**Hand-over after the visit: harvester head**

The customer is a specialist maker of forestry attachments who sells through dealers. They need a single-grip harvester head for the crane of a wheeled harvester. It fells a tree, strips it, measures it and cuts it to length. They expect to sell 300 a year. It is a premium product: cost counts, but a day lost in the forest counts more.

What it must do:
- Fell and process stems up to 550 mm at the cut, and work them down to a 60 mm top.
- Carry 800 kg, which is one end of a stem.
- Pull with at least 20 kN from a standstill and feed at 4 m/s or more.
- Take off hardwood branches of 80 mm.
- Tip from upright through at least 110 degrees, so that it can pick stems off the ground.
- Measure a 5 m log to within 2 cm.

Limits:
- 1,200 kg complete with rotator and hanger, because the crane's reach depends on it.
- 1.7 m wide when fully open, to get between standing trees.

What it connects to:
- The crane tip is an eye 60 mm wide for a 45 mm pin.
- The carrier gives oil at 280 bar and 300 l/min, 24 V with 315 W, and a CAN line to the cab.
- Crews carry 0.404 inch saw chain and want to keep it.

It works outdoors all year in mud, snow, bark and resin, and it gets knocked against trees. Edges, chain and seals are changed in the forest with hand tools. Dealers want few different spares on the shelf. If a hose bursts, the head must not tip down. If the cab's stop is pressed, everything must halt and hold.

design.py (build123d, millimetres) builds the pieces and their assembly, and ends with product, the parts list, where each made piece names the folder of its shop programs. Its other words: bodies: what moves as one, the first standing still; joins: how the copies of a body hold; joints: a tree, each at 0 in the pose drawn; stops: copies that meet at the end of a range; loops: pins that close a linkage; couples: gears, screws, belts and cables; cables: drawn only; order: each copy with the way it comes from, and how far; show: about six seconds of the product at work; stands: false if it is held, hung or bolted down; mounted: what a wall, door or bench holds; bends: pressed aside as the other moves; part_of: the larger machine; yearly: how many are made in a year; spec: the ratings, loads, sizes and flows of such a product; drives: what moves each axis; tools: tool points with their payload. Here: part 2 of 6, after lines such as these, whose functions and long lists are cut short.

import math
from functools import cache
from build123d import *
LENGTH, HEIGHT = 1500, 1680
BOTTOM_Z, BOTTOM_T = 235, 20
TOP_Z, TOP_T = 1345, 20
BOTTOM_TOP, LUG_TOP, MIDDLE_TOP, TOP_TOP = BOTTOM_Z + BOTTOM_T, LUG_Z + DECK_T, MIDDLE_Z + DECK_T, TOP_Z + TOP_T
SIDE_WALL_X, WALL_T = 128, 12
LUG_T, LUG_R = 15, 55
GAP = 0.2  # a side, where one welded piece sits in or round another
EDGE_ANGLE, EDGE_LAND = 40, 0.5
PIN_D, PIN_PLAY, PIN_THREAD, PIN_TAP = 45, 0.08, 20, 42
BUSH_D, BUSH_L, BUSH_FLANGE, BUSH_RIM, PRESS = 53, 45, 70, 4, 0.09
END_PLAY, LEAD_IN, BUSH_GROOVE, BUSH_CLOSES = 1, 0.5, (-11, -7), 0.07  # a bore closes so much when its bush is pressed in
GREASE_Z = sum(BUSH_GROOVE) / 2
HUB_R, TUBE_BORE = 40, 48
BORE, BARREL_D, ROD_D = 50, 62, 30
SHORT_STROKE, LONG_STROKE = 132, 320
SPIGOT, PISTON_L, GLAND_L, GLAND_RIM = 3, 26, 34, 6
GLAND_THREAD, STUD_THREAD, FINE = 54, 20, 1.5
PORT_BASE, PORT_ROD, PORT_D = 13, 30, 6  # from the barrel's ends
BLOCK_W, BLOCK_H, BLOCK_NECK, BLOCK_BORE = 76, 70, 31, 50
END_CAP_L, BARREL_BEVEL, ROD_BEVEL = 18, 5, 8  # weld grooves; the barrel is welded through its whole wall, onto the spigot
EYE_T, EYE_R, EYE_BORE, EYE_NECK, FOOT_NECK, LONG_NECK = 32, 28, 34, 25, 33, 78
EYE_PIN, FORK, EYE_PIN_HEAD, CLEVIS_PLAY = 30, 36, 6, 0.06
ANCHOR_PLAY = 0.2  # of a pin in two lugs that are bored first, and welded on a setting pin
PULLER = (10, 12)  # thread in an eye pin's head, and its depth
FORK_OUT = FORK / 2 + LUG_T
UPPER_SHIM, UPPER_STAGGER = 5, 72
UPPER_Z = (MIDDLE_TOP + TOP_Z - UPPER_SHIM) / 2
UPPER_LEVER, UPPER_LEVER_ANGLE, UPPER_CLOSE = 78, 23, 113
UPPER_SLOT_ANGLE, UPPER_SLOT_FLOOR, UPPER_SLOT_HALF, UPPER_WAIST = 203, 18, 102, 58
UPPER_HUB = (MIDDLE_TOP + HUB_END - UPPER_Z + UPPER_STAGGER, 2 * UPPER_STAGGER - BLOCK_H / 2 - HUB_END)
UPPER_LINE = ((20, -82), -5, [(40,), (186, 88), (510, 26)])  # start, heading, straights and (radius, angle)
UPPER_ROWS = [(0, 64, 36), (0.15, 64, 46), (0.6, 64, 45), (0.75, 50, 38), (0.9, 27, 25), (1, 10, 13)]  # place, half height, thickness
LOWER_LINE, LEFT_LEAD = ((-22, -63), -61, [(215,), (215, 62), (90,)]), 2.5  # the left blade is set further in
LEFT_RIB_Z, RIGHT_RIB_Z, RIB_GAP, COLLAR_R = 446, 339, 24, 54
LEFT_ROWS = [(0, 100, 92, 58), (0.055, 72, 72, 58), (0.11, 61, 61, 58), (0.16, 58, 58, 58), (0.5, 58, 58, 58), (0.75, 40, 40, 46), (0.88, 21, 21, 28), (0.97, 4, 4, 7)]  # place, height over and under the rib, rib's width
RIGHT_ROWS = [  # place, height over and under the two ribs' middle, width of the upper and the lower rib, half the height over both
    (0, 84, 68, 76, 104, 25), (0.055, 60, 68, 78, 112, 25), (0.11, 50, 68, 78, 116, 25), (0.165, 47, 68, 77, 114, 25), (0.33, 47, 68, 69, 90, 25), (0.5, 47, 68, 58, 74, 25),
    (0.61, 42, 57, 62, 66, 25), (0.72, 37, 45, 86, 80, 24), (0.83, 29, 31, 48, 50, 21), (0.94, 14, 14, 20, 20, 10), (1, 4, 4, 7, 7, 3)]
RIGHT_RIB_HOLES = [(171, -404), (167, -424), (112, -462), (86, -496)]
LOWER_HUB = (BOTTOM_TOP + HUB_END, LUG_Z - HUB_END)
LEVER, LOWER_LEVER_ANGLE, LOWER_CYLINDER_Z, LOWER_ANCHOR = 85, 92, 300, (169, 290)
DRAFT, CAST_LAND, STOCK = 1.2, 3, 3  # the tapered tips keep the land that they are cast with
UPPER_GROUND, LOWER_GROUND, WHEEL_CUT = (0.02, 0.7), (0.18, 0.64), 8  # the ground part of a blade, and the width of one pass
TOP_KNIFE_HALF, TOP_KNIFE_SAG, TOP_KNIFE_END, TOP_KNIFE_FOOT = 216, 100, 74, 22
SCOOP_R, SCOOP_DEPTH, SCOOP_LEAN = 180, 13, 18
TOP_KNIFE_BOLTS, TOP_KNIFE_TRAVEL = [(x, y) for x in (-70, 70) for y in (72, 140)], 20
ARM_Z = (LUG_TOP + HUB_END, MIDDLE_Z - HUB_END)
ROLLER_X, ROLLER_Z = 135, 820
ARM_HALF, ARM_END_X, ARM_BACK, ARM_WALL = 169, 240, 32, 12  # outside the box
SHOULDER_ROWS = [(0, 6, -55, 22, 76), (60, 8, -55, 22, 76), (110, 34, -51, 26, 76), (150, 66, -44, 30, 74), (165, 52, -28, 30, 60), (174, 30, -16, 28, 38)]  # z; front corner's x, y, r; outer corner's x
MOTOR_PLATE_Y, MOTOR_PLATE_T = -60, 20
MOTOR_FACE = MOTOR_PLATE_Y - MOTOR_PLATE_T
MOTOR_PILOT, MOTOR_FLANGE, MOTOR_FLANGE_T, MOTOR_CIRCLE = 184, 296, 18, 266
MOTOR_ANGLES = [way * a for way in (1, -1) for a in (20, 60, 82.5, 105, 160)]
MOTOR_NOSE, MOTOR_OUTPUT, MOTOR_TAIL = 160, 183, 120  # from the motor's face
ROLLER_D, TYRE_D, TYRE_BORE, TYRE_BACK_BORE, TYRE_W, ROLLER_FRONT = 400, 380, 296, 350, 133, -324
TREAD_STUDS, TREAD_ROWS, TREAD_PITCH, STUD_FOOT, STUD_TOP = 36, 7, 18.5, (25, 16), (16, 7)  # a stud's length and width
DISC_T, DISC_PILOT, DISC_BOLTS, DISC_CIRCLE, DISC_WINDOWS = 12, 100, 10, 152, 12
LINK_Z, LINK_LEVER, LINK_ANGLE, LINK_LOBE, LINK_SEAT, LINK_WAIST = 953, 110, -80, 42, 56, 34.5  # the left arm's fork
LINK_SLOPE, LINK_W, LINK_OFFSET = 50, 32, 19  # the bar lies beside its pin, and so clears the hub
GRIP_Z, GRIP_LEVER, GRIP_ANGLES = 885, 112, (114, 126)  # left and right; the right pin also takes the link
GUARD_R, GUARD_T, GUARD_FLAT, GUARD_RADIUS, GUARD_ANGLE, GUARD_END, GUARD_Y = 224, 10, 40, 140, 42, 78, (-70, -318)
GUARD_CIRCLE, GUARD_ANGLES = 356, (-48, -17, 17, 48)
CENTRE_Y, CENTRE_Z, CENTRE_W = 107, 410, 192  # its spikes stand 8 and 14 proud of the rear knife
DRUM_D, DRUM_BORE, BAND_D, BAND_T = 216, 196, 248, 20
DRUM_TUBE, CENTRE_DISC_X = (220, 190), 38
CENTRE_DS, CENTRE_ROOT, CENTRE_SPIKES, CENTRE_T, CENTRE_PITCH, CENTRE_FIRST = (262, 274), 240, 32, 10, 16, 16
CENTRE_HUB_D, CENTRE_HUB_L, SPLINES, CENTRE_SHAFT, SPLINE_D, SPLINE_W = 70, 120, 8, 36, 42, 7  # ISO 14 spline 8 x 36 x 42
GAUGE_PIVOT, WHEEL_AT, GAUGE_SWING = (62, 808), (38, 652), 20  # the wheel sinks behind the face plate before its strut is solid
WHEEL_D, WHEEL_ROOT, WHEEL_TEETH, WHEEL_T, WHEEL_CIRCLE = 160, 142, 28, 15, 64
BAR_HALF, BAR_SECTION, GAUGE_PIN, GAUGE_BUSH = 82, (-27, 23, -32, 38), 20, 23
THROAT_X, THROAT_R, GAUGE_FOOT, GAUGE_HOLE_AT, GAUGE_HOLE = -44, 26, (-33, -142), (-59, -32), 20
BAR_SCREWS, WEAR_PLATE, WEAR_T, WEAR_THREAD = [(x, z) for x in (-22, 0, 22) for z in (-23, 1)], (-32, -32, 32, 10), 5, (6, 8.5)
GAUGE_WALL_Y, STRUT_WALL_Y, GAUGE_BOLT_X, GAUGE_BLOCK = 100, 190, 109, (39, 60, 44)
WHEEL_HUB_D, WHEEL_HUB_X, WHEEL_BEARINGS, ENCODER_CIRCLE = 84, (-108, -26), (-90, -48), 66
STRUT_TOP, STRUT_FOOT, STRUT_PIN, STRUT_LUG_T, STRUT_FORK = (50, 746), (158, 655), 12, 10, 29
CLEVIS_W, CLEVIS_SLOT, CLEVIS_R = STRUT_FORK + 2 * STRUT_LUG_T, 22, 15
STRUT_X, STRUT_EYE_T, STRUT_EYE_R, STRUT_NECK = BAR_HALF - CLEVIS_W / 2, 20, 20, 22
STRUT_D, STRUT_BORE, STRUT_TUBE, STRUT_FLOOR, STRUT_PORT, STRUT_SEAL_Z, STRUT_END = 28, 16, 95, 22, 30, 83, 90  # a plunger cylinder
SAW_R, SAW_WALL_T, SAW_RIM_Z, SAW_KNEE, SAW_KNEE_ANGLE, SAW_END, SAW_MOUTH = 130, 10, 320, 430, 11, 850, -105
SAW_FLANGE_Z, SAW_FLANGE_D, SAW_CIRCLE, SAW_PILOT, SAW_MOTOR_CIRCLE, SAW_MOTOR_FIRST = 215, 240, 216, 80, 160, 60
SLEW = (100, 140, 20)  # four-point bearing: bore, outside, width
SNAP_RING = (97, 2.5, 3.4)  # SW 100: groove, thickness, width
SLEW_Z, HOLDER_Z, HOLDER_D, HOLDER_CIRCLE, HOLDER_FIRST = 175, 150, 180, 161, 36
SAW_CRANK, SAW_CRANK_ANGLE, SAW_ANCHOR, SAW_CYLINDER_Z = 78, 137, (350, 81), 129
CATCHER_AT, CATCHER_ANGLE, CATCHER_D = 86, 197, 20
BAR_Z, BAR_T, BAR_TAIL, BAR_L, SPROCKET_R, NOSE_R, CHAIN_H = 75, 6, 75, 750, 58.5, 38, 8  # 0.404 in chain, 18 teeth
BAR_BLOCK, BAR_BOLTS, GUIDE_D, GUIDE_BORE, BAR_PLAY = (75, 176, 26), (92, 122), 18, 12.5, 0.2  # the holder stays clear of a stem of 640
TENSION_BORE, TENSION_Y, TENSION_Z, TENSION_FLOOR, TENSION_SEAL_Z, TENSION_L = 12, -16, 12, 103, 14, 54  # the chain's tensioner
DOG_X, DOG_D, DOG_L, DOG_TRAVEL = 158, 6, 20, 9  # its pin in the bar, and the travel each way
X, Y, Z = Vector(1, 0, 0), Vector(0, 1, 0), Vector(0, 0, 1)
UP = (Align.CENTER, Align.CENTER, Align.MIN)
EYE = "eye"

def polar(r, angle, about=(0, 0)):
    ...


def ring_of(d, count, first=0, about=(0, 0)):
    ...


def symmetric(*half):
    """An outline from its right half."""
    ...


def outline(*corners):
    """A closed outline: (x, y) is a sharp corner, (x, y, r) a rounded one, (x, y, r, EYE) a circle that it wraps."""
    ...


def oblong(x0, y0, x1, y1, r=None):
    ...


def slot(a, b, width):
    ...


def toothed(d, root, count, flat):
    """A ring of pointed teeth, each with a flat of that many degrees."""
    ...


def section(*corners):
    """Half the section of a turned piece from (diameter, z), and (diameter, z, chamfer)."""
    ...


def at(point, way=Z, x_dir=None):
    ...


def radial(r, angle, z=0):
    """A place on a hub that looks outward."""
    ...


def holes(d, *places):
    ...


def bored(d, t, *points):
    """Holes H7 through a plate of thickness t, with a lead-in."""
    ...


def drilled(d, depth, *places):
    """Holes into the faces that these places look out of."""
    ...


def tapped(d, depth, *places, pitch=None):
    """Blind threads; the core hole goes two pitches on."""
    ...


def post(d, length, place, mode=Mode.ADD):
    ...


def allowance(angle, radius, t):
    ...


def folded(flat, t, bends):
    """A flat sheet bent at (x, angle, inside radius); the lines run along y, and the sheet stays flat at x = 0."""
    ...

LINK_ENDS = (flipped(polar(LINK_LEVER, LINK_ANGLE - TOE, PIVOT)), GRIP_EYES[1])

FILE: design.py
def make_pivot_bush():
    """Its flange is the thrust washer, and stands on z = 0; the grease hole goes under its hub's nipple."""
    d, bore, deep = BUSH_D + PRESS, PIN_D + BUSH_CLOSES, BUSH_RIM - BUSH_L
    with BuildPart() as bush:
        revolve(section((bore, deep, 0.5), (d, deep, 1), (d, 0), (BUSH_FLANGE, 0), (BUSH_FLANGE, BUSH_RIM, 0.5), (bore, BUSH_RIM, 1),
                        (bore, BUSH_GROOVE[1]), (PIN_D + 2, BUSH_GROOVE[1]), (PIN_D + 2, BUSH_GROOVE[0]), (bore, BUSH_GROOVE[0])), Axis.Z)
        drilled(3, 6, radial(d / 2, 0, GREASE_Z))
    return bush.part


SPACER_L = TOP_Z - UPPER_SHIM - UPPER_Z - UPPER_STAGGER - BLOCK_H / 2 - END_PLAY


def make_pin_spacer():
    with BuildPart() as spacer:
        revolve(section((PIN_D + 0.3, 0, 1), (64, 0, 1), (64, SPACER_L, 1), (PIN_D + 0.3, SPACER_L, 1)), Axis.Z)
    return spacer.part


def make_pin_shim():
    return washer(BUSH_FLANGE + 6, PIN_D + 1, UPPER_SHIM)


CIRCLIPS = {12: (11.5, 1, 3.3, 1.8), 25: (23.9, 1.2, 4.4, 3), 30: (28.6, 1.5, 5, 3.5)}  # DIN 471: groove, thickness, lug, back


def clevis_pin(d, grip, head, head_t, play=CLEVIS_PLAY):
    """The head stands on z = 0; a circlip's groove lies beyond the grip."""
    groove, t = CIRCLIPS[d][:2]
    shank, end = d - play, -grip - t - 4.5
    with BuildPart() as pin:
        revolve(section((0, end), (shank, end, 1.5), (shank, -grip - t - 0.1), (groove, -grip - t - 0.1), (groove, -grip), (shank, -grip),
                        (shank, 0), (head, 0), (head, head_t, 1), (0, head_t)), Axis.Z)
    return pin.part


EYE_GRIP, STRUT_GRIP = 2 * FORK_OUT + 2.5, STRUT_FORK + 2 * STRUT_LUG_T + 2  # with room for thick plate and paint
LINK_GRIP = EYE_GRIP + LINK_Z - GRIP_Z


def eye_pin(grip, play=CLEVIS_PLAY):
    """Its head is stepped, and tapped for a puller."""
    with BuildPart() as pin:
        add(clevis_pin(EYE_PIN, grip, 38, EYE_PIN_HEAD - 2, play))
        revolve(section((0, 0), (28, 0), (28, EYE_PIN_HEAD, 0.5), (0, EYE_PIN_HEAD)), Axis.Z)
        tapped(*PULLER, at((0, 0, EYE_PIN_HEAD)))
    return pin.part


def make_eye_pin():
    return eye_pin(EYE_GRIP)


def make_anchor_pin():
    return eye_pin(EYE_GRIP, ANCHOR_PLAY)


def make_link_pin():
    return eye_pin(LINK_GRIP)


def make_strut_pin():
    return clevis_pin(STRUT_PIN, STRUT_GRIP, 18, 3, ANCHOR_PLAY)


# ---------------------------------------------------------------- cylinders: z along the rod

RING_GROOVE, RING_WIDE, BACK_UP_T = 45, 4, 1.4  # for an O-ring 45 x 3 and its back-up ring
SEAL_GROOVE, SEAL_WIDE = 39, 4.2  # ISO 7425-1, for a bore of 50
SMALL_SEAL_STEP, SMALL_SEAL_WIDE, PLUNGER_PLAY = 4.9, 2.2, 0.06  # of the two small plungers; the step goes from bore to groove
DEAD = SPIGOT + 1 + PISTON_L + 1 + GLAND_L


def barrel(stroke):
    length = stroke + DEAD
    with BuildPart() as tube:
        revolve(section((BORE, 0, 0.5), (BARREL_D, 0, BARREL_BEVEL), (BARREL_D, length, 0.5), (GLAND_THREAD, length), (GLAND_THREAD, length - 10),
                        (GLAND_THREAD + 0.4, length - 10), (GLAND_THREAD + 0.4, length - 13), (BORE, length - 13, 1)), Axis.Z)
        drilled(PORT_D, 8, *[at((BARREL_D / 2, 0, z), X) for z in (PORT_BASE, length - PORT_ROD)])
    return tube.part


def make_short_barrel():
    return barrel(SHORT_STROKE)


def make_long_barrel():
    return barrel(LONG_STROKE)


def rod_length(stroke):
    return stroke + DEAD - SPIGOT - 1 + GLAND_RIM + 2 + ROD_BEVEL


def rod(stroke):
    length, relief = rod_length(stroke), STUD_THREAD - 2.4
    with BuildPart() as bar:
        revolve(section((0, 1), (STUD_THREAD, 1, 1.2), (STUD_THREAD, PISTON_L - 3), (relief, PISTON_L - 3), (relief, PISTON_L), (ROD_D, PISTON_L, 1.5),
                        (ROD_D, length, ROD_BEVEL), (0, length)), Axis.Z)
    return bar.part


def make_short_rod():
    return rod(SHORT_STROKE)


def make_long_rod():
    return rod(LONG_STROKE)


PISTON_SEAL_Z, GLAND_RING_Z, GLAND_END = 18, -19.5, -25
GLAND_GROOVE = (GLAND_RING_Z - RING_WIDE / 2, GLAND_RING_Z + RING_WIDE / 2 + BACK_UP_T)
ROD_SEAL, ROD_SEAL_Z, WIPER = (40, 7), -12, (38, 4)  # outside and height
STOP_D, STOP_RING_T, STOP_COLLAR_T, STOP_TUBE_L = 44, 8, 12, 36  # on a rod, they end its stroke before a knife, the bar or the body meets the frame
STOP_BORE = ROD_D + 0.1  # set in retaining compound, against the piston


def make_piston():
    d, low, high = BORE - 0.2, PISTON_SEAL_Z - SEAL_WIDE / 2, PISTON_SEAL_Z + SEAL_WIDE / 2
    with BuildPart() as piston:
        revolve(section((STUD_THREAD, 0), (42, 0, 0.5), (42, 10), (d, 10, 1), (d, low), (SEAL_GROOVE, low), (SEAL_GROOVE, high), (d, high),
                        (d, PISTON_L, 1), (STUD_THREAD, PISTON_L)), Axis.Z)
    return piston.part


GLAND_SPANNER = [(0, 25), (0, -25)]


def make_gland():
    """Its rim stands on z = 0, the barrel's end. The rod seal goes in from the oil's side, and the guide bush after it."""
    d, bore, low, high = BORE - 0.1, ROD_D + 0.3, *GLAND_GROOVE
    heel, floor = ROD_SEAL_Z + ROD_SEAL[1], GLAND_RIM - WIPER[1]
    with BuildPart() as gland:
        revolve(section((ROD_SEAL[0], GLAND_END, 0.5), (d, GLAND_END, 1), (d, low), (RING_GROOVE, low), (RING_GROOVE, high), (d, high),
                        (d, -11.5), (GLAND_THREAD, -11.5, 1), (GLAND_THREAD, -3), (GLAND_THREAD - 2.4, -3), (GLAND_THREAD - 2.4, 0), (BARREL_D, 0),
                        (BARREL_D, GLAND_RIM, 1), (WIPER[0], GLAND_RIM, 0.5), (WIPER[0], floor), (bore, floor), (bore, heel), (ROD_SEAL[0], heel)), Axis.Z)
        drilled(5, 3, *[at((*p, GLAND_RIM)) for p in GLAND_SPANNER])
    return gland.part


GUIDE_FLANGE, GUIDE_TOP = 46, ROD_SEAL_Z - 1


def make_guide_bush():
    """In the gland's coordinates"""
    d, bore = ROD_SEAL[0] + PRESS, ROD_D + 0.08 + BUSH_CLOSES
    with BuildPart() as bush:
        revolve(section((bore, -GLAND_L, 0.5), (GUIDE_FLANGE, -GLAND_L, 0.5), (GUIDE_FLANGE, GLAND_END), (d, GLAND_END), (d, GUIDE_TOP, 0.5), (bore, GUIDE_TOP, 0.3)), Axis.Z)
    return bush.part


def make_stop_ring():
    return washer(STOP_D, STOP_BORE, STOP_RING_T)


def make_stop_collar():
    return washer(STOP_D, STOP_BORE, STOP_COLLAR_T)


def make_stop_tube():
    return washer(STOP_D, STOP_BORE, STOP_TUBE_L)


def make_end_cap():
    with BuildPart() as cap:
        revolve(section((0, -END_CAP_L), (BARREL_D, -END_CAP_L, 3), (BARREL_D, 0, BARREL_BEVEL), (BORE - 0.2, 0), (BORE - 0.2, SPIGOT, 0.5), (0, SPIGOT)), Axis.Z)
    return cap.part


NIPPLE_WELL = (24, 5)


def block_outline(top):
    half = BLOCK_W / 2
    return Plane.XZ * outline((-half, -half, 16), (half, -half, 16), (half, top), (-half, top))


def make_base_block():
    """The square foot of an upper knife's cylinder, on the other knife's pin; the pin runs along y."""
    side = at((-BLOCK_W / 2, 0, 0), -X)
    with BuildPart() as block:
        extrude(block_outline(BLOCK_NECK), BLOCK_H / 2, both=True)
        post(BORE - 0.2, SPIGOT, at((0, 0, BLOCK_NECK)))
        with Locations(at((0, BLOCK_H / 2, 0), Y)):
            CounterSinkHole(BLOCK_BORE / 2, BLOCK_BORE / 2 + LEAD_IN, counter_sink_angle=90)
        drilled(*NIPPLE_WELL, side)
        drilled(10, BLOCK_W / 2, side)
    return block.part


def eye(neck):
    with BuildPart() as part:
        extrude(outline((0, 0, EYE_R, EYE), (neck, -21), (neck, 21)), EYE_T)
        bored(EYE_BORE, EYE_T, (0, 0))
    return part.part


def make_eye():
    return eye(EYE_NECK)


def make_foot_eye():
    return eye(FOOT_NECK)


def make_long_eye():
    return eye(LONG_NECK)


def make_lever():
    """One cheek of a fork, welded to a lower knife's hub."""
    with BuildPart() as cheek:
        extrude(outline((22, -35.5), (LEVER, 0, EYE_R, EYE), (22, 35.5)), LUG_T)
        holes(2 * HUB_R + GAP, (0, 0))
        bored(EYE_PIN, LUG_T, (LEVER, 0))
    return cheek.part


def collar_lever(hub_r, slit=0):
    """A cheek that goes round the hub as a collar."""
    with BuildPart() as cheek:
        extrude(outline((0, 0, COLLAR_R, EYE), (LEVER, 0, EYE_R, EYE)), LUG_T)
        holes(2 * hub_r + GAP, (0, 0))
        if slit:
            extrude(outline((0, 0), *[polar(2 * COLLAR_R, 135 + slit * k / 2) for k in range(3)]), LUG_T, mode=Mode.SUBTRACT)
        bored(EYE_PIN, LUG_T, (LEVER, 0))
    return cheek.part


def make_low_lever():
    """Sits at a hub's foot, which is thinner by its draft."""
    return collar_lever(HUB_R - 1.1)


def make_ring_lever():
    """Open where the right knife's fin and ribs leave the hub."""
    return collar_lever(HUB_R, 160)


# ---------------------------------------------------------------- cast knives: the parting is z = 0

SLOPE = math.tan(math.radians(DRAFT))


def blade_line(line):
    """The stem side of a blade, seen along the stem."""
    start, heading, legs = line
    with BuildLine() as path:
        point, way = Vector(*start), Vector(*polar(1, heading))
        for leg in legs:
            edge = Line(point, point + way * leg[0]) if len(leg) == 1 else JernArc(point, way, leg[0], -leg[1])
            point, way = edge @ 1, edge % 1
    return path.wire()


class Bevel:
    """What the wheel takes off an edge that runs along this path at height z, with the knife tipped about y. hand: 1 if the knife's back lies to the path's left."""

    def __init__(self, path, z, passes=1, hand=1, draft=SLOPE, tipped=0):
        self.path, self.hand, self.tipped, self.up = path, hand, tipped, math.copysign(1, z)
        self.edge_z, self.land, self.outs = z, abs(z) * draft + EDGE_LAND, [WHEEL_CUT * k for k in range(passes, 0, -1)]

    def point(self, u, out):
        """On the ground face, this far out from the stem side."""
        z = self.edge_z - self.up * (out - self.land) * math.tan(math.radians(EDGE_ANGLE))
        return self.path @ u + Z.cross(self.path % u) * self.hand * out + Z * z

    def cut(self):
        heel, beyond = self.point(0, self.outs[0]), self.point(0, -4)
        above = beyond + Z * self.up * 6
        wedge = Face(Wire.make_polygon([heel, beyond, above, Vector(heel.X, heel.Y, above.Z)]))
        add(Solid.sweep(wedge, self.path.moved(Pos(0, 0, heel.Z))).rotate(Axis.Y, -self.tipped), mode=Mode.SUBTRACT)


def blade(line, rows, profile, count=19):
    """A blade along its stem side, lofted through profile(sizes), which gives (outward, z)."""
    wire, sections = blade_line(line), []
    for k in range(count):
        u = rows[-1][0] * k / (count - 1)
        a, b = next((a, b) for a, b in zip(rows, rows[1:]) if u <= b[0] + 1e-9)
        sizes = [p + (q - p) * (u - a[0]) / (b[0] - a[0]) for p, q in zip(a[1:], b[1:])]
        out = Z.cross(wire % u)
        sections.append(Wire.make_polygon([wire @ u + out * n + Z * z for n, z in profile(*sizes)]))
    return Solid.make_loft(sections)


def ridged(half, thick):
    """Bevelled to an edge above and below."""
    top = [(half * SLOPE, half), (half * SLOPE + CAST_LAND, half), (0.55 * thick, 0.62 * half), (0.96 * thick, 0.16 * half)]
    return [(0, 0), *top, (thick, 0), *[(n, -z) for n, z in reversed(top)]]


def ribbed(over, under, rib):
    def side(h):
        root, slim = min(15, 0.62 * h), min(1, rib / 28)
        return [(h * SLOPE, h), (h * SLOPE + CAST_LAND, h), (14 * slim, root + 0.55 * (h - root)), (16 * slim, root), (21 * slim, 0.68 * root), (rib - slim, 0.6 * root)]
    return [(0, 0), *side(over), (rib, 0), *[(n, -z) for n, z in reversed(side(under))]]


def double_ribbed(over, under, upper, lower, half):
    """With the room between the ribs still filled."""
    def side(h, rib):
        slim = min(1, rib / 36)
        return [(h * SLOPE, h), (h * SLOPE + CAST_LAND, h), (CAST_LAND + 11 * slim, half + 0.5 * (h - half)), (CAST_LAND + 14 * slim, half), (rib - slim, 0.94 * half), (rib, 0.3 * half)]
    return [(0, 0), *side(over, upper), (max(upper, lower) + 0.5, 0), *[(n, -z) for n, z in reversed(side(under, lower))]]


def drafted(circles, low, high):
    """A prism round these (x, y, r) that leans in both ways from the parting."""
    wires = [Pos(0, 0, z) * outline(*[(x, y, r - abs(z) * SLOPE, EYE) for x, y, r in circles]).outer_wire() for z in (low, 0, high)]
    return Solid.make_loft(wires, ruled=True)


def cast_hub(r, low, high):
    return section((0, low), (2 * (r + low * SLOPE), low), (2 * r, 0), (2 * (r - high * SLOPE), high), (0, high))


def hub_bore(low, high):
    """Through a hub, with a bush's seat at each end."""
    mouth = BUSH_D + 2 * LEAD_IN
    return section((0, low), (mouth, low), (BUSH_D, low + LEAD_IN), (BUSH_D, low + BUSH_L), (TUBE_BORE, low + BUSH_L), (TUBE_BORE, high - BUSH_L),
                   (BUSH_D, high - BUSH_L), (BUSH_D, high - LEAD_IN), (mouth, high), (0, high))


UPPER_EYE = polar(UPPER_LEVER, 180 - UPPER_LEVER_ANGLE)
UPPER_NIPPLE = radial(HUB_R + 2, 60)
UPPER_BEVELS = [Bevel(blade_line(UPPER_LINE).trim(*UPPER_GROUND), way * UPPER_ROWS[0][1], 2) for way in (1, -1)]


@cache
def upper_knife_casting(stock=0):
    with BuildPart() as knife:
        revolve(cast_hub(HUB_R + 2, UPPER_HUB[0] - stock, UPPER_HUB[1] + stock), Axis.Z)
        add(blade(UPPER_LINE, UPPER_ROWS, ridged))
        add(drafted([(0, 0, 34), (32, -60, 19), (62, -56, 16)], -52, 52))  # neck
        add(drafted([(0, 0, 37), (*UPPER_EYE, EYE_R + 1)], -FORK_OUT, FORK_OUT))  # lever
    return knife.part


def fork_core():
    """The room between the cheeks of an upper knife's lever; the hub keeps a closed waist round the pin and its grease."""
    with BuildPart(mode=Mode.PRIVATE) as core:
        extrude(Rot(0, 0, UPPER_SLOT_ANGLE) * oblong(UPPER_SLOT_FLOOR - 0.4, -UPPER_SLOT_HALF, UPPER_SLOT_FLOOR + 120, UPPER_SLOT_HALF), FORK / 2, both=True, taper=DRAFT)
        Cylinder(UPPER_WAIST / 2, 2 * FORK, mode=Mode.SUBTRACT)
    return core.part


def make_upper_knife():
    """The right one; turned over, it is the left one."""
    with BuildPart() as knife:
        add(upper_knife_casting())
        add(fork_core(), mode=Mode.SUBTRACT)
        revolve(hub_bore(*UPPER_HUB), Axis.Z, mode=Mode.SUBTRACT)
        holes(EYE_PIN, UPPER_EYE)
        drilled(10, 20, UPPER_NIPPLE)
        for bevel in UPPER_BEVELS:
            bevel.cut()
    return knife.part


def lower_hub_r(hand):
    return HUB_R + ((RIGHT_RIB_Z if hand > 0 else LEFT_RIB_Z) - LOWER_CYLINDER_Z - FORK_OUT) * SLOPE


def lower_nipple(hand):
    return radial(lower_hub_r(hand) - 30 * SLOPE, 90 + 60 * hand, 30)


def lower_bevels(hand):
    path, (_, over, under, *_) = blade_line(LOWER_LINE).trim(*LOWER_GROUND), (RIGHT_ROWS if hand > 0 else LEFT_ROWS)[4]
    if hand < 0:
        path = path.rotate(Axis.Z, -LEFT_LEAD).rotate(Axis.Y, 180)
    return [Bevel(path, over, 2 if hand > 0 else 1, hand), Bevel(path, -under, 1, hand)]


@cache
def lower_knife_casting(hand, stock=0):
    """hand: 1 the right knife, -1 the left, whose blade lies higher."""
    rib_z, rows, profile = (RIGHT_RIB_Z, RIGHT_ROWS, double_ribbed) if hand > 0 else (LEFT_RIB_Z, LEFT_ROWS, ribbed)
    (low, high), collar, (_, over, under, *_) = (z - rib_z for z in LOWER_HUB), LOWER_CYLINDER_Z - FORK / 2 + GAP - rib_z, rows[0]
    fin = [(collar, 42), (max(-under, collar + 10), 56), (0, 56), (over + 4, 56), (high - 12, 30)]  # z, reach
    with BuildPart() as knife:
        revolve(cast_hub(lower_hub_r(hand), low - stock, high + stock), Axis.Z)
        add(blade(LOWER_LINE, rows, profile))
        loft([Pos(0, 0, z) * outline((0, 0, 27 - abs(z) * SLOPE, EYE), (*polar(reach, -100), 14 - abs(z) * SLOPE, EYE)) for z, reach in fin], ruled=True)
        if hand > 0:  # roots of the ribs
            extrude(outline((0, 0, 34, EYE), (2, -66, 8, EYE), (56, -74, 20, EYE)), 27, taper=DRAFT)
            extrude(outline((0, -8, 26, EYE), (2, -66, 8, EYE), (88, -44, 14, EYE), (72, -8, 14, EYE)), -27, taper=DRAFT)
        else:
            add(drafted([(8, -6, 42), (42, -92, 22)], -13, 13))
            add(mirror(knife.part.rotate(Axis.Z, -LEFT_LEAD), Plane.YZ, Mode.PRIVATE), mode=Mode.REPLACE)
    return knife.part


def rib_core():
    """The room between the right knife's ribs."""
    line = blade_line(LOWER_LINE)
    start, knee, end, past = (line @ u + Z.cross(line % u) * out for u, out in ((0.03, 22), (0.6, 44), (0.82, 21), (0.82, 110)))
    with BuildPart(mode=Mode.PRIVATE) as core:
        extrude(outline((start.X, start.Y, 8), (knee.X, knee.Y, 230), (end.X, end.Y, 8), (past.X, past.Y), (240, -470), (160, 22), (52, 22), (44, -36, 20)), RIB_GAP / 2, both=True, taper=DRAFT)
    return core.part


def make_left_lower_knife():
    with BuildPart() as knife:
        add(lower_knife_casting(-1))
        revolve(hub_bore(*[z - LEFT_RIB_Z for z in LOWER_HUB]), Axis.Z, mode=Mode.SUBTRACT)
        drilled(10, 20, lower_nipple(-1))
        for bevel in lower_bevels(-1):
            bevel.cut()
    return knife.part


def make_right_lower_knife():
    with BuildPart() as knife:
        add(lower_knife_casting(1))
        add(rib_core(), mode=Mode.SUBTRACT)
        revolve(hub_bore(*[z - RIGHT_RIB_Z for z in LOWER_HUB]), Axis.Z, mode=Mode.SUBTRACT)
        drilled(10, 20, lower_nipple(1))
        for bevel in lower_bevels(1):
            bevel.cut()
        holes(12, *RIGHT_RIB_HOLES)
    return knife.part


def top_edge(x):
    """At x: the stem face's y at the knife's foot, its height, and how far it leans back."""
    u = abs(x) / TOP_KNIFE_HALF
    h = LENGTH - TOP_TOP - (LENGTH - TOP_TOP - TOP_KNIFE_END) * (math.hypot(u, 0.2) - 0.2) / (math.hypot(1, 0.2) - 0.2)
    return -TOP_KNIFE_SAG * u ** 1.9, h, h * SLOPE * (1 + 1.2 * u)


def top_bevel(start, end, tipped, level_at):
    def tip(x):
        y, h, lean = top_edge(x)
        return Vector(x * (1 - h * SLOPE / TOP_KNIFE_HALF), y - 3 + lean, h).rotate(Axis.Y, tipped)
    points = [tip(start + (end - start) * k / 8) for k in range(9)]
    return Bevel(Wire(Edge.make_spline([Vector(p.X, p.Y) for p in points])), tip(level_at).Z, draft=0, tipped=tipped)


TOP_BEVELS = [top_bevel(-230, -20, 17.5, -54), top_bevel(-60, 60, 0, 36), top_bevel(20, 230, -17.5, 54)]


@cache
def top_knife_casting():
    """Stands on z = 0. Its edge is highest in the middle; the scoop under it, which lets the bark go, is cut later."""
    def row(x):
        (y, h, lean), t = top_edge(x), 26 + 8 * (x / TOP_KNIFE_HALF) ** 2
        corners = [(y - 3, 0), (y - 3 + lean, h), (y + 0.5 + lean, h), (y + t - 6, h - 38), (y + t, 0)]
        return Wire.make_polygon([(x * (1 - z * SLOPE / TOP_KNIFE_HALF), y, z) for y, z in corners])

    with BuildPart() as knife:
        add(Solid.make_loft([row(TOP_KNIFE_HALF * k / 8) for k in range(-8, 9)]))
        extrude(outline(*symmetric((50, 6), (126, -22), (118, 176, 25))), TOP_KNIFE_FOOT, taper=3)
        for x in (-108, 0, 108):  # ribs
            front = 10 - TOP_KNIFE_SAG * (abs(x) / TOP_KNIFE_HALF) ** 1.9
            ends = [Wire.make_polygon([(x - w, y, 10), (x + w, y, 10), (x + w - h * 0.03, y, h), (x - w + h * 0.03, y, h)]) for y, h, w in ((front, 78, 9), (front + 110, 16, 7))]
            add(Solid.make_loft(ends, ruled=True))
            if x:  # blend in the sharp corner between rib and blade
                add(Solid.make_cone(13, 6, 56, Plane((x * 0.92, front + 17, 10))))
    return knife.part


def make_top_knife():
    with BuildPart() as knife:
        add(top_knife_casting())
        post(2 * SCOOP_R, 140, Pos(0, SCOOP_DEPTH, 0) * Rot(SCOOP_LEAN, 0, 0) * Pos(0, -SCOOP_R, -20), Mode.SUBTRACT)
        for x, y in TOP_KNIFE_BOLTS:
            extrude(slot((x, y - TOP_KNIFE_TRAVEL / 2), (x, y + TOP_KNIFE_TRAVEL / 2), 22), 40, mode=Mode.SUBTRACT)
        for bevel in TOP_BEVELS:
            bevel.cut()
    return knife.part


# ---------------------------------------------------------------- roller arms

# An arm is drawn about its pivot, at the roller's height; the mould parts at y = 0. The left one is turned over.
ARM_HUB, RING_SEAT = [z - ROLLER_Z for z in ARM_Z], 12
ARM_FRONT, MOTOR_SEAT, TAIL_HOLE = MOTOR_FACE + 2, MOTOR_PILOT + 0.2, MOTOR_PILOT - 2 * STOCK
ARM_FACE = at((ROLLER_X, MOTOR_FACE, 0), -Y, X)
ARM_NIPPLE = radial(HUB_R, 170)
MOTOR_SCREWS = [polar(MOTOR_CIRCLE / 2, a) for a in MOTOR_ANGLES]
GUARD_SCREWS = [polar(GUARD_CIRCLE / 2, a) for a in GUARD_ANGLES]
LINK_EYE, FORK_Z = polar(LINK_LEVER, LINK_ANGLE), ROLLER_Z - LINK_Z


def arm_view(y, *half):
    """An outline across an arm at y, from its upper half in (x, z); it looks toward the roller."""
    return Plane.XZ.offset(-y) * outline(*half, *[(x, -z, *r) for x, z, *r in reversed(half)])


def shoulder_plan(z, x, y, r, outer):
    return Pos(0, 0, z) * outline((0, 0, HUB_R - 1.2, EYE), (x, y, r, EYE), (outer, 0, 28, EYE))


def gabled(z, drop):
    """All between -z and z, with ends that fall away from the parting."""
    return extrude(Plane.YZ * outline(*symmetric((0, -z), (100, drop - z), (100, z - drop), (0, z))), 150, both=True, mode=Mode.PRIVATE)


@cache
def arm_casting(forked, stock=0):
    end, collar = ARM_HUB[1], 2 * (HUB_R + stock)
    hub = [(0, end + 5), (collar, end + 5), (collar, end - RING_SEAT + 2), (2 * HUB_R, end - RING_SEAT)]
    with BuildPart(mode=Mode.PRIVATE) as box:
        for depth in (-ARM_FRONT, -ARM_BACK):
            extrude(arm_view(0, (20, 60, 30), (56, ARM_HALF, 24), (ARM_END_X, ARM_HALF, 30)), depth, taper=DRAFT)
        front, *_, back = box.faces().sort_by(Axis.Y)
        fillet(back.edges(), 20)
        fillet(front.edges(), 8)
    with BuildPart() as arm:
        add(box.part)
        shoulder = loft([shoulder_plan(way * z, *more) for way, rows in ((-1, SHOULDER_ROWS[:0:-1]), (1, SHOULDER_ROWS)) for z, *more in rows], mode=Mode.PRIVATE)
        add(shoulder & gabled(SHOULDER_ROWS[-1][0] - 0.5, 3))
        add(revolve(section(*[(d, -z) for d, z in hub], *hub[::-1]), Axis.Z, mode=Mode.PRIVATE) & gabled(end + stock, 0.8 * stock))
        extrude(arm_view(MOTOR_PLATE_Y, (-8, 60, 14), (72, 90, 10), (82, 153, 10), (278, 153, 10), (332, 62, 30)), MOTOR_PLATE_T + stock, taper=DRAFT)  # seat of motor and guard
        if forked:
            lobe = extrude(outline((-36, -12), (*LINK_EYE, LINK_LOBE, EYE), (66, -40), (68, -12)), -ARM_HALF - 4, mode=Mode.PRIVATE)
            add(lobe & extrude(Plane.XZ * oblong(-80, -ARM_HALF - 2.5, 100, FORK_Z + FORK_OUT + 2), 160, taper=DRAFT, mode=Mode.PRIVATE))
            sweep_of_link = outline(polar(40, 120, polar(LINK_WAIST, 210)), (1, -64, 6), (50, -74, 20), (76, -96), (76, -160), (-70, -160))
            slit = extrude(Plane.XZ.offset(160) * oblong(-90, FORK_Z - FORK / 2 - 2, 100, FORK_Z + FORK / 2 + 2), -180, taper=DRAFT, mode=Mode.PRIVATE)
            add(slit & extrude(sweep_of_link, -ARM_HALF, mode=Mode.PRIVATE), mode=Mode.SUBTRACT)
    return arm.part


def arm_core(prints=40):
    """The room round the motor's tail"""
    inside = ARM_HALF - ARM_WALL
    with BuildPart(mode=Mode.PRIVATE) as core:
        for depth in (-MOTOR_PLATE_Y, ARM_WALL - ARM_BACK):
            extrude(arm_view(0, (40, 60, 20), (92, inside, 16), (ARM_END_X - ARM_WALL + 1, inside, 20)), depth, taper=DRAFT)
        front, *_, back = core.faces().sort_by(Axis.Y)
        fillet(front.edges() + back.edges(), 8)
        post(TAIL_HOLE, ARM_BACK - MOTOR_FACE + 2 * prints, at((ROLLER_X, MOTOR_FACE - prints, 0), Y))
    return core.part


def roller_arm(forked):
    with BuildPart() as arm:
        add(arm_casting(forked))
        add(arm_core(), mode=Mode.SUBTRACT)
        revolve(hub_bore(*ARM_HUB), Axis.Z, mode=Mode.SUBTRACT)
        drilled(MOTOR_SEAT, MOTOR_PLATE_T + 12, ARM_FACE)
        tapped(16, MOTOR_PLATE_T + 4, *[ARM_FACE * Pos(*p) for p in MOTOR_SCREWS + GUARD_SCREWS])
        drilled(10, 20, ARM_NIPPLE)
        if forked:
            holes(EYE_PIN, LINK_EYE)
            post(LINK_SEAT, 5, at((*LINK_EYE, FORK_Z - FORK_OUT), -Z), Mode.SUBTRACT)
    return arm.part


def make_left_arm():
    return roller_arm(True)


def make_right_arm():
    return roller_arm(False)


def grip_lever(t):
    """A cheek behind an arm's hub; its pin lies on the x axis."""
    with BuildPart() as cheek:
        extrude(outline(polar(HUB_R - 1, -44), (GRIP_LEVER, 0, EYE_R + 2, EYE), polar(HUB_R - 1, 40)), t)
        holes(2 * (HUB_R + GAP), (0, 0))
        bored(EYE_PIN, t, (GRIP_LEVER, 0))
    return cheek.part


def make_grip_lever():
    return grip_lever(LUG_T)


def make_middle_lever():
    """Between the grip cylinder and the link"""
    return grip_lever(LINK_Z - GRIP_Z - FORK)


LINK_SPAN = tuple(b - a for a, b in zip(*LINK_ENDS))
LINK_SHIM = 1.5  # picked to suit the forks


def make_link():
    """A straight bar from the left pin; behind the face plate it deepens and turns to the right pin"""
    def bar(ahead, aside, *more):
        return (*polar(aside - LINK_OFFSET, LINK_SLOPE + 90, polar(ahead, LINK_SLOPE)), *more)

    half, r = LINK_W / 2, EYE_R - 1
    with BuildPart() as link:
        extrude(outline((0, 0, r, EYE), bar(-8, -half, 16), bar(322, -half, 70), (*LINK_SPAN, r, EYE), bar(350, half + 50, 90), bar(215, half, 200), bar(48, half, 40)), EYE_T)
        bored(EYE_BORE, EYE_T, (0, 0), LINK_SPAN)
    return link.part


GUARD_BEND = allowance(GUARD_ANGLE, GUARD_RADIUS, GUARD_T)
GUARD_BENDS = [(way * (GUARD_FLAT + GUARD_BEND / 2), GUARD_ANGLE, GUARD_RADIUS) for way in (1, -1)]

def flat_guard():
    """x runs up round the roller; the top end is cut back for the knife, and the lower end alike, so that it fits either side."""
    back, front = GUARD_Y
    knee, end = GUARD_FLAT + GUARD_BEND, GUARD_FLAT + GUARD_BEND + GUARD_END
    with BuildSketch() as flat:
        add(outline(*symmetric((GUARD_FLAT, front), (end, back - 62, 20), (end, back, 15))))
        for x, half, length in ((0, 20, 135), (-knee - 22, 15, 44), (knee + 22, 15, 44)):
            add(oblong(x - half, back - 45, x + half, back - 45 - length, 8), mode=Mode.SUBTRACT)
    return flat.sketch


def make_roller_guard():
    with BuildPart() as shell:
        add(folded(flat_guard(), GUARD_T, GUARD_BENDS))
    return shell.part


def make_guard_flange():
    """About the roller's axis, inside the guard."""
    centre, r = (GUARD_R - GUARD_RADIUS, GUARD_FLAT), GUARD_RADIUS - GAP
    tip = polar(GUARD_END - 6, GUARD_ANGLE + 90, polar(r, GUARD_ANGLE, centre))
    half = [(*polar(140, 61), 8), (*polar(205, 61), 22), tip, (*centre, r, EYE)]
    with BuildPart() as flange:
        extrude(outline(*half, *[(x, -y, *more) for x, y, *more in reversed(half)]), WALL_T)
        holes(MOTOR_FLANGE + 14, (0, 0))
        holes(17.5, *GUARD_SCREWS)
    return flange.part


# ---------------------------------------------------------------- feed rollers: about z

DISC_SEAT = MOTOR_OUTPUT + DISC_T - MOTOR_FACE + ROLLER_FRONT  # under the tyre's front


def tyre_section():
    front, back = TYRE_BORE + 2 * DISC_SEAT * SLOPE, DISC_SEAT - DISC_T - 6
    return section((front, 0), (TYRE_D, 0), (TYRE_D, -TYRE_W), (TYRE_BACK_BORE, -TYRE_W), (TYRE_BACK_BORE - 4, back - 26), (front - 2 * back * SLOPE, back))


def tread(count=TREAD_STUDS):
    """So many blunt studs in each row; every other row is set on by half a pitch."""
    stud = loft([Plane.YZ.offset(r) * oblong(-long / 2, -wide / 2, long / 2, wide / 2) for r, (long, wide) in ((TYRE_D / 2 - 1, STUD_FOOT), (ROLLER_D / 2, STUD_TOP))], mode=Mode.PRIVATE)
    return [Pos(0, 0, (row - (TREAD_ROWS - 1) / 2) * TREAD_PITCH - TYRE_W / 2) * Rot(0, 0, 360 * (k + row % 2 / 2) / TREAD_STUDS) * stud for row in range(TREAD_ROWS) for k in range(count)]


def make_roller_tyre():
    """Cast with its studs; its front lies on z = 0."""
    studs = tread()
    with BuildPart() as tyre:
        revolve(tyre_section(), Axis.Z)
        add(studs)
    return tyre.part


def make_roller_disc():
    with BuildPart() as part:
        Cylinder(TYRE_BORE / 2 - GAP, DISC_T, align=UP)
        for k in range(DISC_WINDOWS):
            extrude(Rot(0, 0, 360 * k / DISC_WINDOWS) * outline((108, 0, 9, EYE), (125, -9, 9, EYE), (125, 9, 9, EYE)), DISC_T, mode=Mode.SUBTRACT)
        bored(DISC_PILOT, DISC_T, (0, 0))
        holes(17.5, *ring_of(DISC_CIRCLE, DISC_BOLTS))
    return part.part


def make_centre_drum():
    """Turned from tube, with a shoulder for each disc."""
    low, high = CENTRE_W / 2 - CENTRE_DISC_X, CENTRE_W / 2 + CENTRE_DISC_X
    with BuildPart() as drum:
        revolve(section((DRUM_BORE, 0, 1), (DRUM_D, 0, 1), (DRUM_D, CENTRE_W, 1), (DRUM_BORE, CENTRE_W, 1), (DRUM_BORE, high), (DRUM_TUBE[1], high), (DRUM_TUBE[1], low), (DRUM_BORE, low)), Axis.Z)
    return drum.part


def centre_ring(d):
    with BuildPart() as ring:
        extrude(toothed(d, CENTRE_ROOT, CENTRE_SPIKES, 1.6), CENTRE_T)
        holes(DRUM_D + 2 * GAP, (0, 0))
    return ring.part


def make_inner_ring():
    return centre_ring(CENTRE_DS[0])


def make_outer_ring():
    return centre_ring(CENTRE_DS[1])


def washer(d, bore, t):
    with BuildPart() as ring:
        Cylinder(d / 2, t, align=UP)
        holes(bore, (0, 0))
    return ring.part


def make_centre_band():
    return washer(BAND_D, DRUM_D + 2 * GAP, BAND_T)


def make_centre_disc():
    return washer(DRUM_BORE - 2 * GAP, CENTRE_HUB_D + 2 * GAP, WALL_T)


def splines(play=0):
    """The corners of the splines, from a little inside the shaft."""
    root, tip, half = CENTRE_SHAFT / 2 - 2, SPLINE_D / 2 - 8 * play, SPLINE_W / 2 - play
    return [polar(y, 360 * k / SPLINES + 90, polar(x, 360 * k / SPLINES)) for k in range(SPLINES) for x, y in ((root, -half), (tip, -half), (tip, half), (root, half))]


def make_centre_hub():
    with BuildPart() as hub:
        revolve(section((CENTRE_SHAFT, 0, LEAD_IN), (CENTRE_HUB_D, 0, 1), (CENTRE_HUB_D, CENTRE_HUB_L, 1), (CENTRE_SHAFT, CENTRE_HUB_L, LEAD_IN)), Axis.Z)
        extrude(outline(*splines()), CENTRE_HUB_L, mode=Mode.SUBTRACT)
    return hub.part


# ---------------------------------------------------------------- measuring wheel

def from_pivot(point):
    return point[0] - GAUGE_PIVOT[0], point[1] - GAUGE_PIVOT[1]


BAR_SCREW_PLACES = [at((x, BAR_SECTION[0], z), -Y) for x, z in BAR_SCREWS]


def make_wear_plate():
    with BuildPart() as plate:
        extrude(oblong(*WEAR_PLATE, 3), WEAR_T)
        holes(6.6, *BAR_SCREWS)
    return plate.part


CLEVIS_PIN = from_pivot(STRUT_TOP)
CLEVIS_END = CLEVIS_PIN[1] - CLEVIS_R


def gauge_arm_flat():
    """Seen from the stem: the axle, the arm with its curved throat, and the clevis."""
    (*_, under, top), (foot_x, foot_z), clevis = BAR_SECTION, GAUGE_FOOT, BAR_HALF - CLEVIS_W
    return outline((-BAR_HALF, top), (BAR_HALF, top), (BAR_HALF, CLEVIS_END), (clevis, CLEVIS_END), (clevis, under, 4), (THROAT_X, under, THROAT_R),
                   (THROAT_X, foot_z + 42, THROAT_R), (foot_x, foot_z + 27, 6), (foot_x, foot_z), (-BAR_HALF, foot_z))


def clevis_side():
    front, back, under, _ = BAR_SECTION
    return outline((front, under), (*CLEVIS_PIN, CLEVIS_R, EYE), (back + 4, under - 12), (back + 4, under))


def make_gauge_arm():
    """About its axle, which runs along x."""
    front, back, under, _ = BAR_SECTION
    with BuildPart() as arm:
        extrude(Plane.XZ.offset(-back) * gauge_arm_flat(), back - front)
        extrude(Plane.YZ.offset(BAR_HALF) * (oblong(front - 1, CLEVIS_END - 1, back + 1, under - 4) - clevis_side()), -CLEVIS_W, mode=Mode.SUBTRACT)
        extrude(Plane.XZ * oblong(STRUT_X - CLEVIS_SLOT / 2, CLEVIS_END - 1, STRUT_X + CLEVIS_SLOT / 2, under), 30, both=True, mode=Mode.SUBTRACT)
        drilled(WHEEL_HUB_D + 2 * GAP, BAR_HALF, at((-BAR_HALF, *from_pivot(WHEEL_AT)), -X))
        drilled(GAUGE_BUSH, 2 * BAR_HALF, at((BAR_HALF, 0, 0), X))
        drilled(STRUT_PIN, CLEVIS_W, at((BAR_HALF, *CLEVIS_PIN), X))
        drilled(GAUGE_HOLE, back - front, at((GAUGE_HOLE_AT[0], front, GAUGE_HOLE_AT[1]), -Y))
        tapped(*WEAR_THREAD, *BAR_SCREW_PLACES)
    return arm.part


BLOCK_X, SOCKET_DEPTH = BAR_HALF + END_PLAY, 14


def make_pivot_block():
    """z runs from its seat on the wall to the front."""
    wide, deep, high = GAUGE_BLOCK
    with BuildPart() as block:
        extrude(oblong(0, -high / 2, wide, high / 2), deep)
        holes(13.5, (GAUGE_BOLT_X - BLOCK_X, 0))
        drilled(GAUGE_PIN, SOCKET_DEPTH, at((0, 0, GAUGE_WALL_Y - GAUGE_PIVOT[0]), -X))
    return block.part


GAUGE_PIN_HALF = BLOCK_X + SOCKET_DEPTH - GAP


def make_gauge_pin():
    with BuildPart() as pin:
        revolve(section((0, 0), (GAUGE_PIN - 0.05, 0, 1), (GAUGE_PIN - 0.05, 2 * GAUGE_PIN_HALF, 1), (0, 2 * GAUGE_PIN_HALF)), Axis.Z)
    return pin.part


BEARING_6005 = (25, 47, 12)
ENCODER_SCREWS = ring_of(ENCODER_CIRCLE, 4, 45)


def make_wheel_hub():
    """z is the body's x, in this piece and the next two."""
    (start, end), seat = WHEEL_HUB_X, WHEEL_BEARINGS[1] + BEARING_6005[2]
    with BuildPart() as hub:
        revolve(section((BEARING_6005[1], start, LEAD_IN), (WHEEL_HUB_D, start, 1), (WHEEL_HUB_D, end, 1), (42, end, 0.5), (42, seat), (BEARING_6005[1], seat)), Axis.Z)
        tapped(5, 12, *[at((*p, start), -Z) for p in ENCODER_SCREWS])
    return hub.part


def make_bearing_spacer():
    start, end = WHEEL_BEARINGS[0] + BEARING_6005[2], WHEEL_BEARINGS[1]
    with BuildPart() as spacer:
        revolve(section((42, start, 0.3), (46.8, start, 0.5), (46.8, end, 0.5), (42, end, 0.3)), Axis.Z)
    return spacer.part


SHAFT_END = WHEEL_BEARINGS[0] - 5


def make_wheel_shaft():
    (groove, t), d, face = CIRCLIPS[25][:2], BEARING_6005[0] + 0.01, -WHEEL_T / 2
    clip, collar = WHEEL_BEARINGS[0], WHEEL_BEARINGS[1] + BEARING_6005[2]
    with BuildPart() as shaft:
        revolve(section((0, SHAFT_END + 3), (6.05, SHAFT_END + 3), (6.05, SHAFT_END), (d, SHAFT_END, 1), (d, clip - t - 0.1), (groove, clip - t - 0.1), (groove, clip),
                        (d, clip), (d, collar), (31, collar), (31, -24), (96, -24, 1), (96, face, 1), (29.95, face), (29.95, 6, 1), (0, 6)), Axis.Z)
        with Locations(*[(*p, face) for p in ring_of(WHEEL_CIRCLE, 4)]):
            Hole(4, 17)
    return shaft.part


def make_measuring_wheel():
    with BuildPart() as wheel:
        extrude(toothed(WHEEL_D, WHEEL_ROOT, WHEEL_TEETH, 2), WHEEL_T)
        bored(30, WHEEL_T, (0, 0))
        holes(9, *ring_of(WHEEL_CIRCLE, 4))
    return wheel.part


STRUT_L = math.dist(STRUT_TOP, STRUT_FOOT)
STRUT_ARM, STRUT_ARM_ANGLE = math.dist(STRUT_TOP, GAUGE_PIVOT), math.degrees(math.atan2(*from_pivot(STRUT_TOP)[::-1]))
STRUT_TRAVEL = STRUT_L - math.dist(polar(STRUT_ARM, STRUT_ARM_ANGLE + GAUGE_SWING, GAUGE_PIVOT), STRUT_FOOT)
STRUT_SHOULDER = round(STRUT_L - STRUT_TUBE - STRUT_TRAVEL, 1)
STRUT_INLET = at((STRUT_D / 2, 0, STRUT_PORT), X, Y)


def plunger(bore, seal_z, foot, end):
    """A plunger with a seal's groove, from the corners of its foot to its end."""
    d, groove, low, high = bore - PLUNGER_PLAY, bore - SMALL_SEAL_STEP, seal_z - SMALL_SEAL_WIDE / 2, seal_z + SMALL_SEAL_WIDE / 2
    revolve(section(*foot, (d, foot[-1][1]), (d, low), (groove, low), (groove, high), (d, high), (d, end, 0.8), (0, end)), Axis.Z)


def make_strut_eye():
    with BuildPart() as part:
        extrude(outline((0, 0, STRUT_EYE_R, EYE), (STRUT_NECK, -13), (STRUT_NECK, 13)), STRUT_EYE_T)
        bored(STRUT_PIN, STRUT_EYE_T, (0, 0))
    return part.part


def make_strut_rod():
    with BuildPart() as rod:
        plunger(STRUT_BORE, STRUT_SEAL_Z, [(0, STRUT_NECK), (STRUT_EYE_T, STRUT_NECK, 3), (STRUT_EYE_T, STRUT_SHOULDER)], STRUT_END)
    return rod.part


def make_strut_sleeve():
    with BuildPart() as tube:
        revolve(section((0, -13), (STRUT_D, -13, 2), (STRUT_D, STRUT_TUBE, 0.5), (STRUT_BORE, STRUT_TUBE, 0.8), (STRUT_BORE, STRUT_FLOOR), (0, STRUT_FLOOR)), Axis.Z)
        drilled(STRUT_PIN, STRUT_D, at((STRUT_D / 2, 0, 0), X))
        drilled(PORT_D, STRUT_D / 2, STRUT_INLET)
    return tube.part


# ---------------------------------------------------------------- saw unit: in the saw's coordinates

SLEW_TOP, HOLDER_TOP = SLEW_Z + SLEW[2], HOLDER_Z + LUG_T
HOLDER_SCREWS = ring_of(HOLDER_CIRCLE, 5, HOLDER_FIRST)
SAW_EYE, CATCHER = polar(SAW_CRANK, SAW_CRANK_ANGLE), polar(CATCHER_AT, CATCHER_ANGLE)
BAR_TOP = BAR_Z + BAR_T / 2


def make_saw_hub():
    (groove, t, _), d = SNAP_RING, SLEW[0] + 0.02
    with BuildPart() as hub:
        revolve(section((SAW_PILOT, SLEW_Z - 9, 1), (d, SLEW_Z - 9, 1.5), (d, SLEW_Z - t - 0.15), (groove, SLEW_Z - t - 0.15), (groove, SLEW_Z), (d, SLEW_Z),
                        (d, SLEW_TOP), (110, SLEW_TOP), (110, SAW_FLANGE_Z), (SAW_FLANGE_D, SAW_FLANGE_Z, 1), (SAW_FLANGE_D, BOTTOM_Z, 1), (SAW_PILOT, BOTTOM_Z, 1)), Axis.Z)
        holes(10, *ring_of(SAW_CIRCLE, 8, 22.5))
    return hub.part


def make_holder_ring():
    with BuildPart() as ring:
        revolve(section((130, HOLDER_TOP, 0.5), (HOLDER_D, HOLDER_TOP, 1), (HOLDER_D, SLEW_TOP, 1), (SLEW[1], SLEW_TOP, 1), (SLEW[1], SLEW_Z), (130, SLEW_Z)), Axis.Z)
        holes(9, *HOLDER_SCREWS)
    return ring.part


def make_holder_lid():
    with BuildPart() as lid:
        Cylinder(HOLDER_D / 2 + 4, SAW_WALL_T, align=UP)
        holes(130, (0, 0))
        holes(8, *HOLDER_SCREWS)
    return lid.part


def make_holder_plate():
    end, half = BAR_BLOCK[1] + 5, BAR_BLOCK[2] + 6
    with BuildPart() as plate:
        extrude(outline((0, 0, HOLDER_D / 2 + 5, EYE), (104, -half, 12), (end, -half, 6), (end, half, 6), (104, half, 12)), LUG_T)
        post(2 * EYE_R, LUG_T, at((*SAW_EYE, 0)))
        post(2 * CATCHER_D + 4, LUG_T, at((*CATCHER, 0)))
        holes(SAW_PILOT + 6, (0, 0))
        holes(EYE_PIN, SAW_EYE)
        holes(CATCHER_D + 2 * GAP, CATCHER)
        with Locations(*[at((*p, 0), -Z) for p in HOLDER_SCREWS]):
            CounterSinkHole(4.5, 9, counter_sink_angle=90)
    return plate.part


STUD_GRIP = HOLDER_Z - SAW_CYLINDER_Z + EYE_T / 2 + 1


def make_crank_stud():
    (groove, t), d = CIRCLIPS[EYE_PIN][:2], EYE_PIN - CLEVIS_PLAY
    with BuildPart() as stud:
        revolve(section((0, -STUD_GRIP - 6), (d, -STUD_GRIP - 6, 1.5), (d, -STUD_GRIP - t - 0.1), (groove, -STUD_GRIP - t - 0.1), (groove, -STUD_GRIP), (d, -STUD_GRIP),
                        (d, LUG_T - 4, 1), (0, LUG_T - 4)), Axis.Z)
    return stud.part


CATCHER_Z = BAR_Z - 14


def make_chain_catcher():
    with BuildPart() as bar:
        Cylinder(CATCHER_D / 2, HOLDER_TOP - 4 - CATCHER_Z, align=UP)
    return bar.part


OIL_WAY, OIL_D, OIL_GROOVE_DEPTH = (148, 14.5), 4, 2
OIL_GROOVE = [(OIL_WAY[0] + way * (DOG_TRAVEL + 1), OIL_WAY[1]) for way in (-1, 1)]  # feeds the bar wherever it is set
OIL_INLET, TENSION_INLET = (at((x, BAR_BLOCK[2], TENSION_Z), Y) for x in (OIL_WAY[0], sum(BAR_BOLTS) / 2))
TENSION_MOUTH = at((BAR_BLOCK[1], TENSION_Y, TENSION_Z), X)
DOG_SLOT = [(DOG_X + way * (DOG_TRAVEL + 0.5), TENSION_Y) for way in (-1, 1)]
DOG_HOLE = at((TENSION_BORE / 2, 0, DOG_X - DOG_TRAVEL - TENSION_FLOOR), X)


def make_bar_block():
    """The bar slides under it; a plunger in its bore pushes the bar out and keeps the chain tight"""
    start, end, half = BAR_BLOCK
    with BuildPart() as block:
        extrude(oblong(start, -half, end, half), HOLDER_Z - BAR_TOP)
        drilled(TENSION_BORE, end - TENSION_FLOOR, TENSION_MOUTH)
        with Locations(TENSION_MOUTH):
            CounterSinkHole(TENSION_BORE / 2, TENSION_BORE / 2 + 1, 5, counter_sink_angle=90)
        extrude(slot(*DOG_SLOT, DOG_D + 0.4), TENSION_Z, mode=Mode.SUBTRACT)
        tapped(12, 24, *[at((x, 0, 0), -Z) for x in BAR_BOLTS])
        tapped(10, 9, OIL_INLET, TENSION_INLET, pitch=1)
        drilled(OIL_D, half - TENSION_Y, TENSION_INLET)
        drilled(OIL_D, TENSION_Z + 2, at((*OIL_WAY, 0), -Z))
        extrude(slot(*OIL_GROOVE, OIL_D + 1), OIL_GROOVE_DEPTH, mode=Mode.SUBTRACT)
    return block.part


def make_tension_plunger():
    with BuildPart() as part:
        plunger(TENSION_BORE, TENSION_SEAL_Z, [(0, 0), (9, 0, 0.5), (9, 8)], TENSION_L)
        drilled(DOG_D, TENSION_BORE, DOG_HOLE)
    return part.part


def make_bar_guide():
    """Lies in the bar's slot, and keeps the clamp off the bar"""
    return washer(GUIDE_D, GUIDE_BORE, BAR_T + BAR_PLAY)


CLAMP_T = 10
BAR_CLAMP_Z = BAR_TOP - BAR_T - BAR_PLAY - CLAMP_T


def make_bar_clamp():
    with BuildPart() as clamp:
        extrude(oblong(BAR_BLOCK[0] - 2, -BAR_BLOCK[2], BAR_BLOCK[1] - 6, BAR_BLOCK[2], 8), CLAMP_T)
        holes(13.5, *[(x, 0) for x in BAR_BOLTS])
    return clamp.part
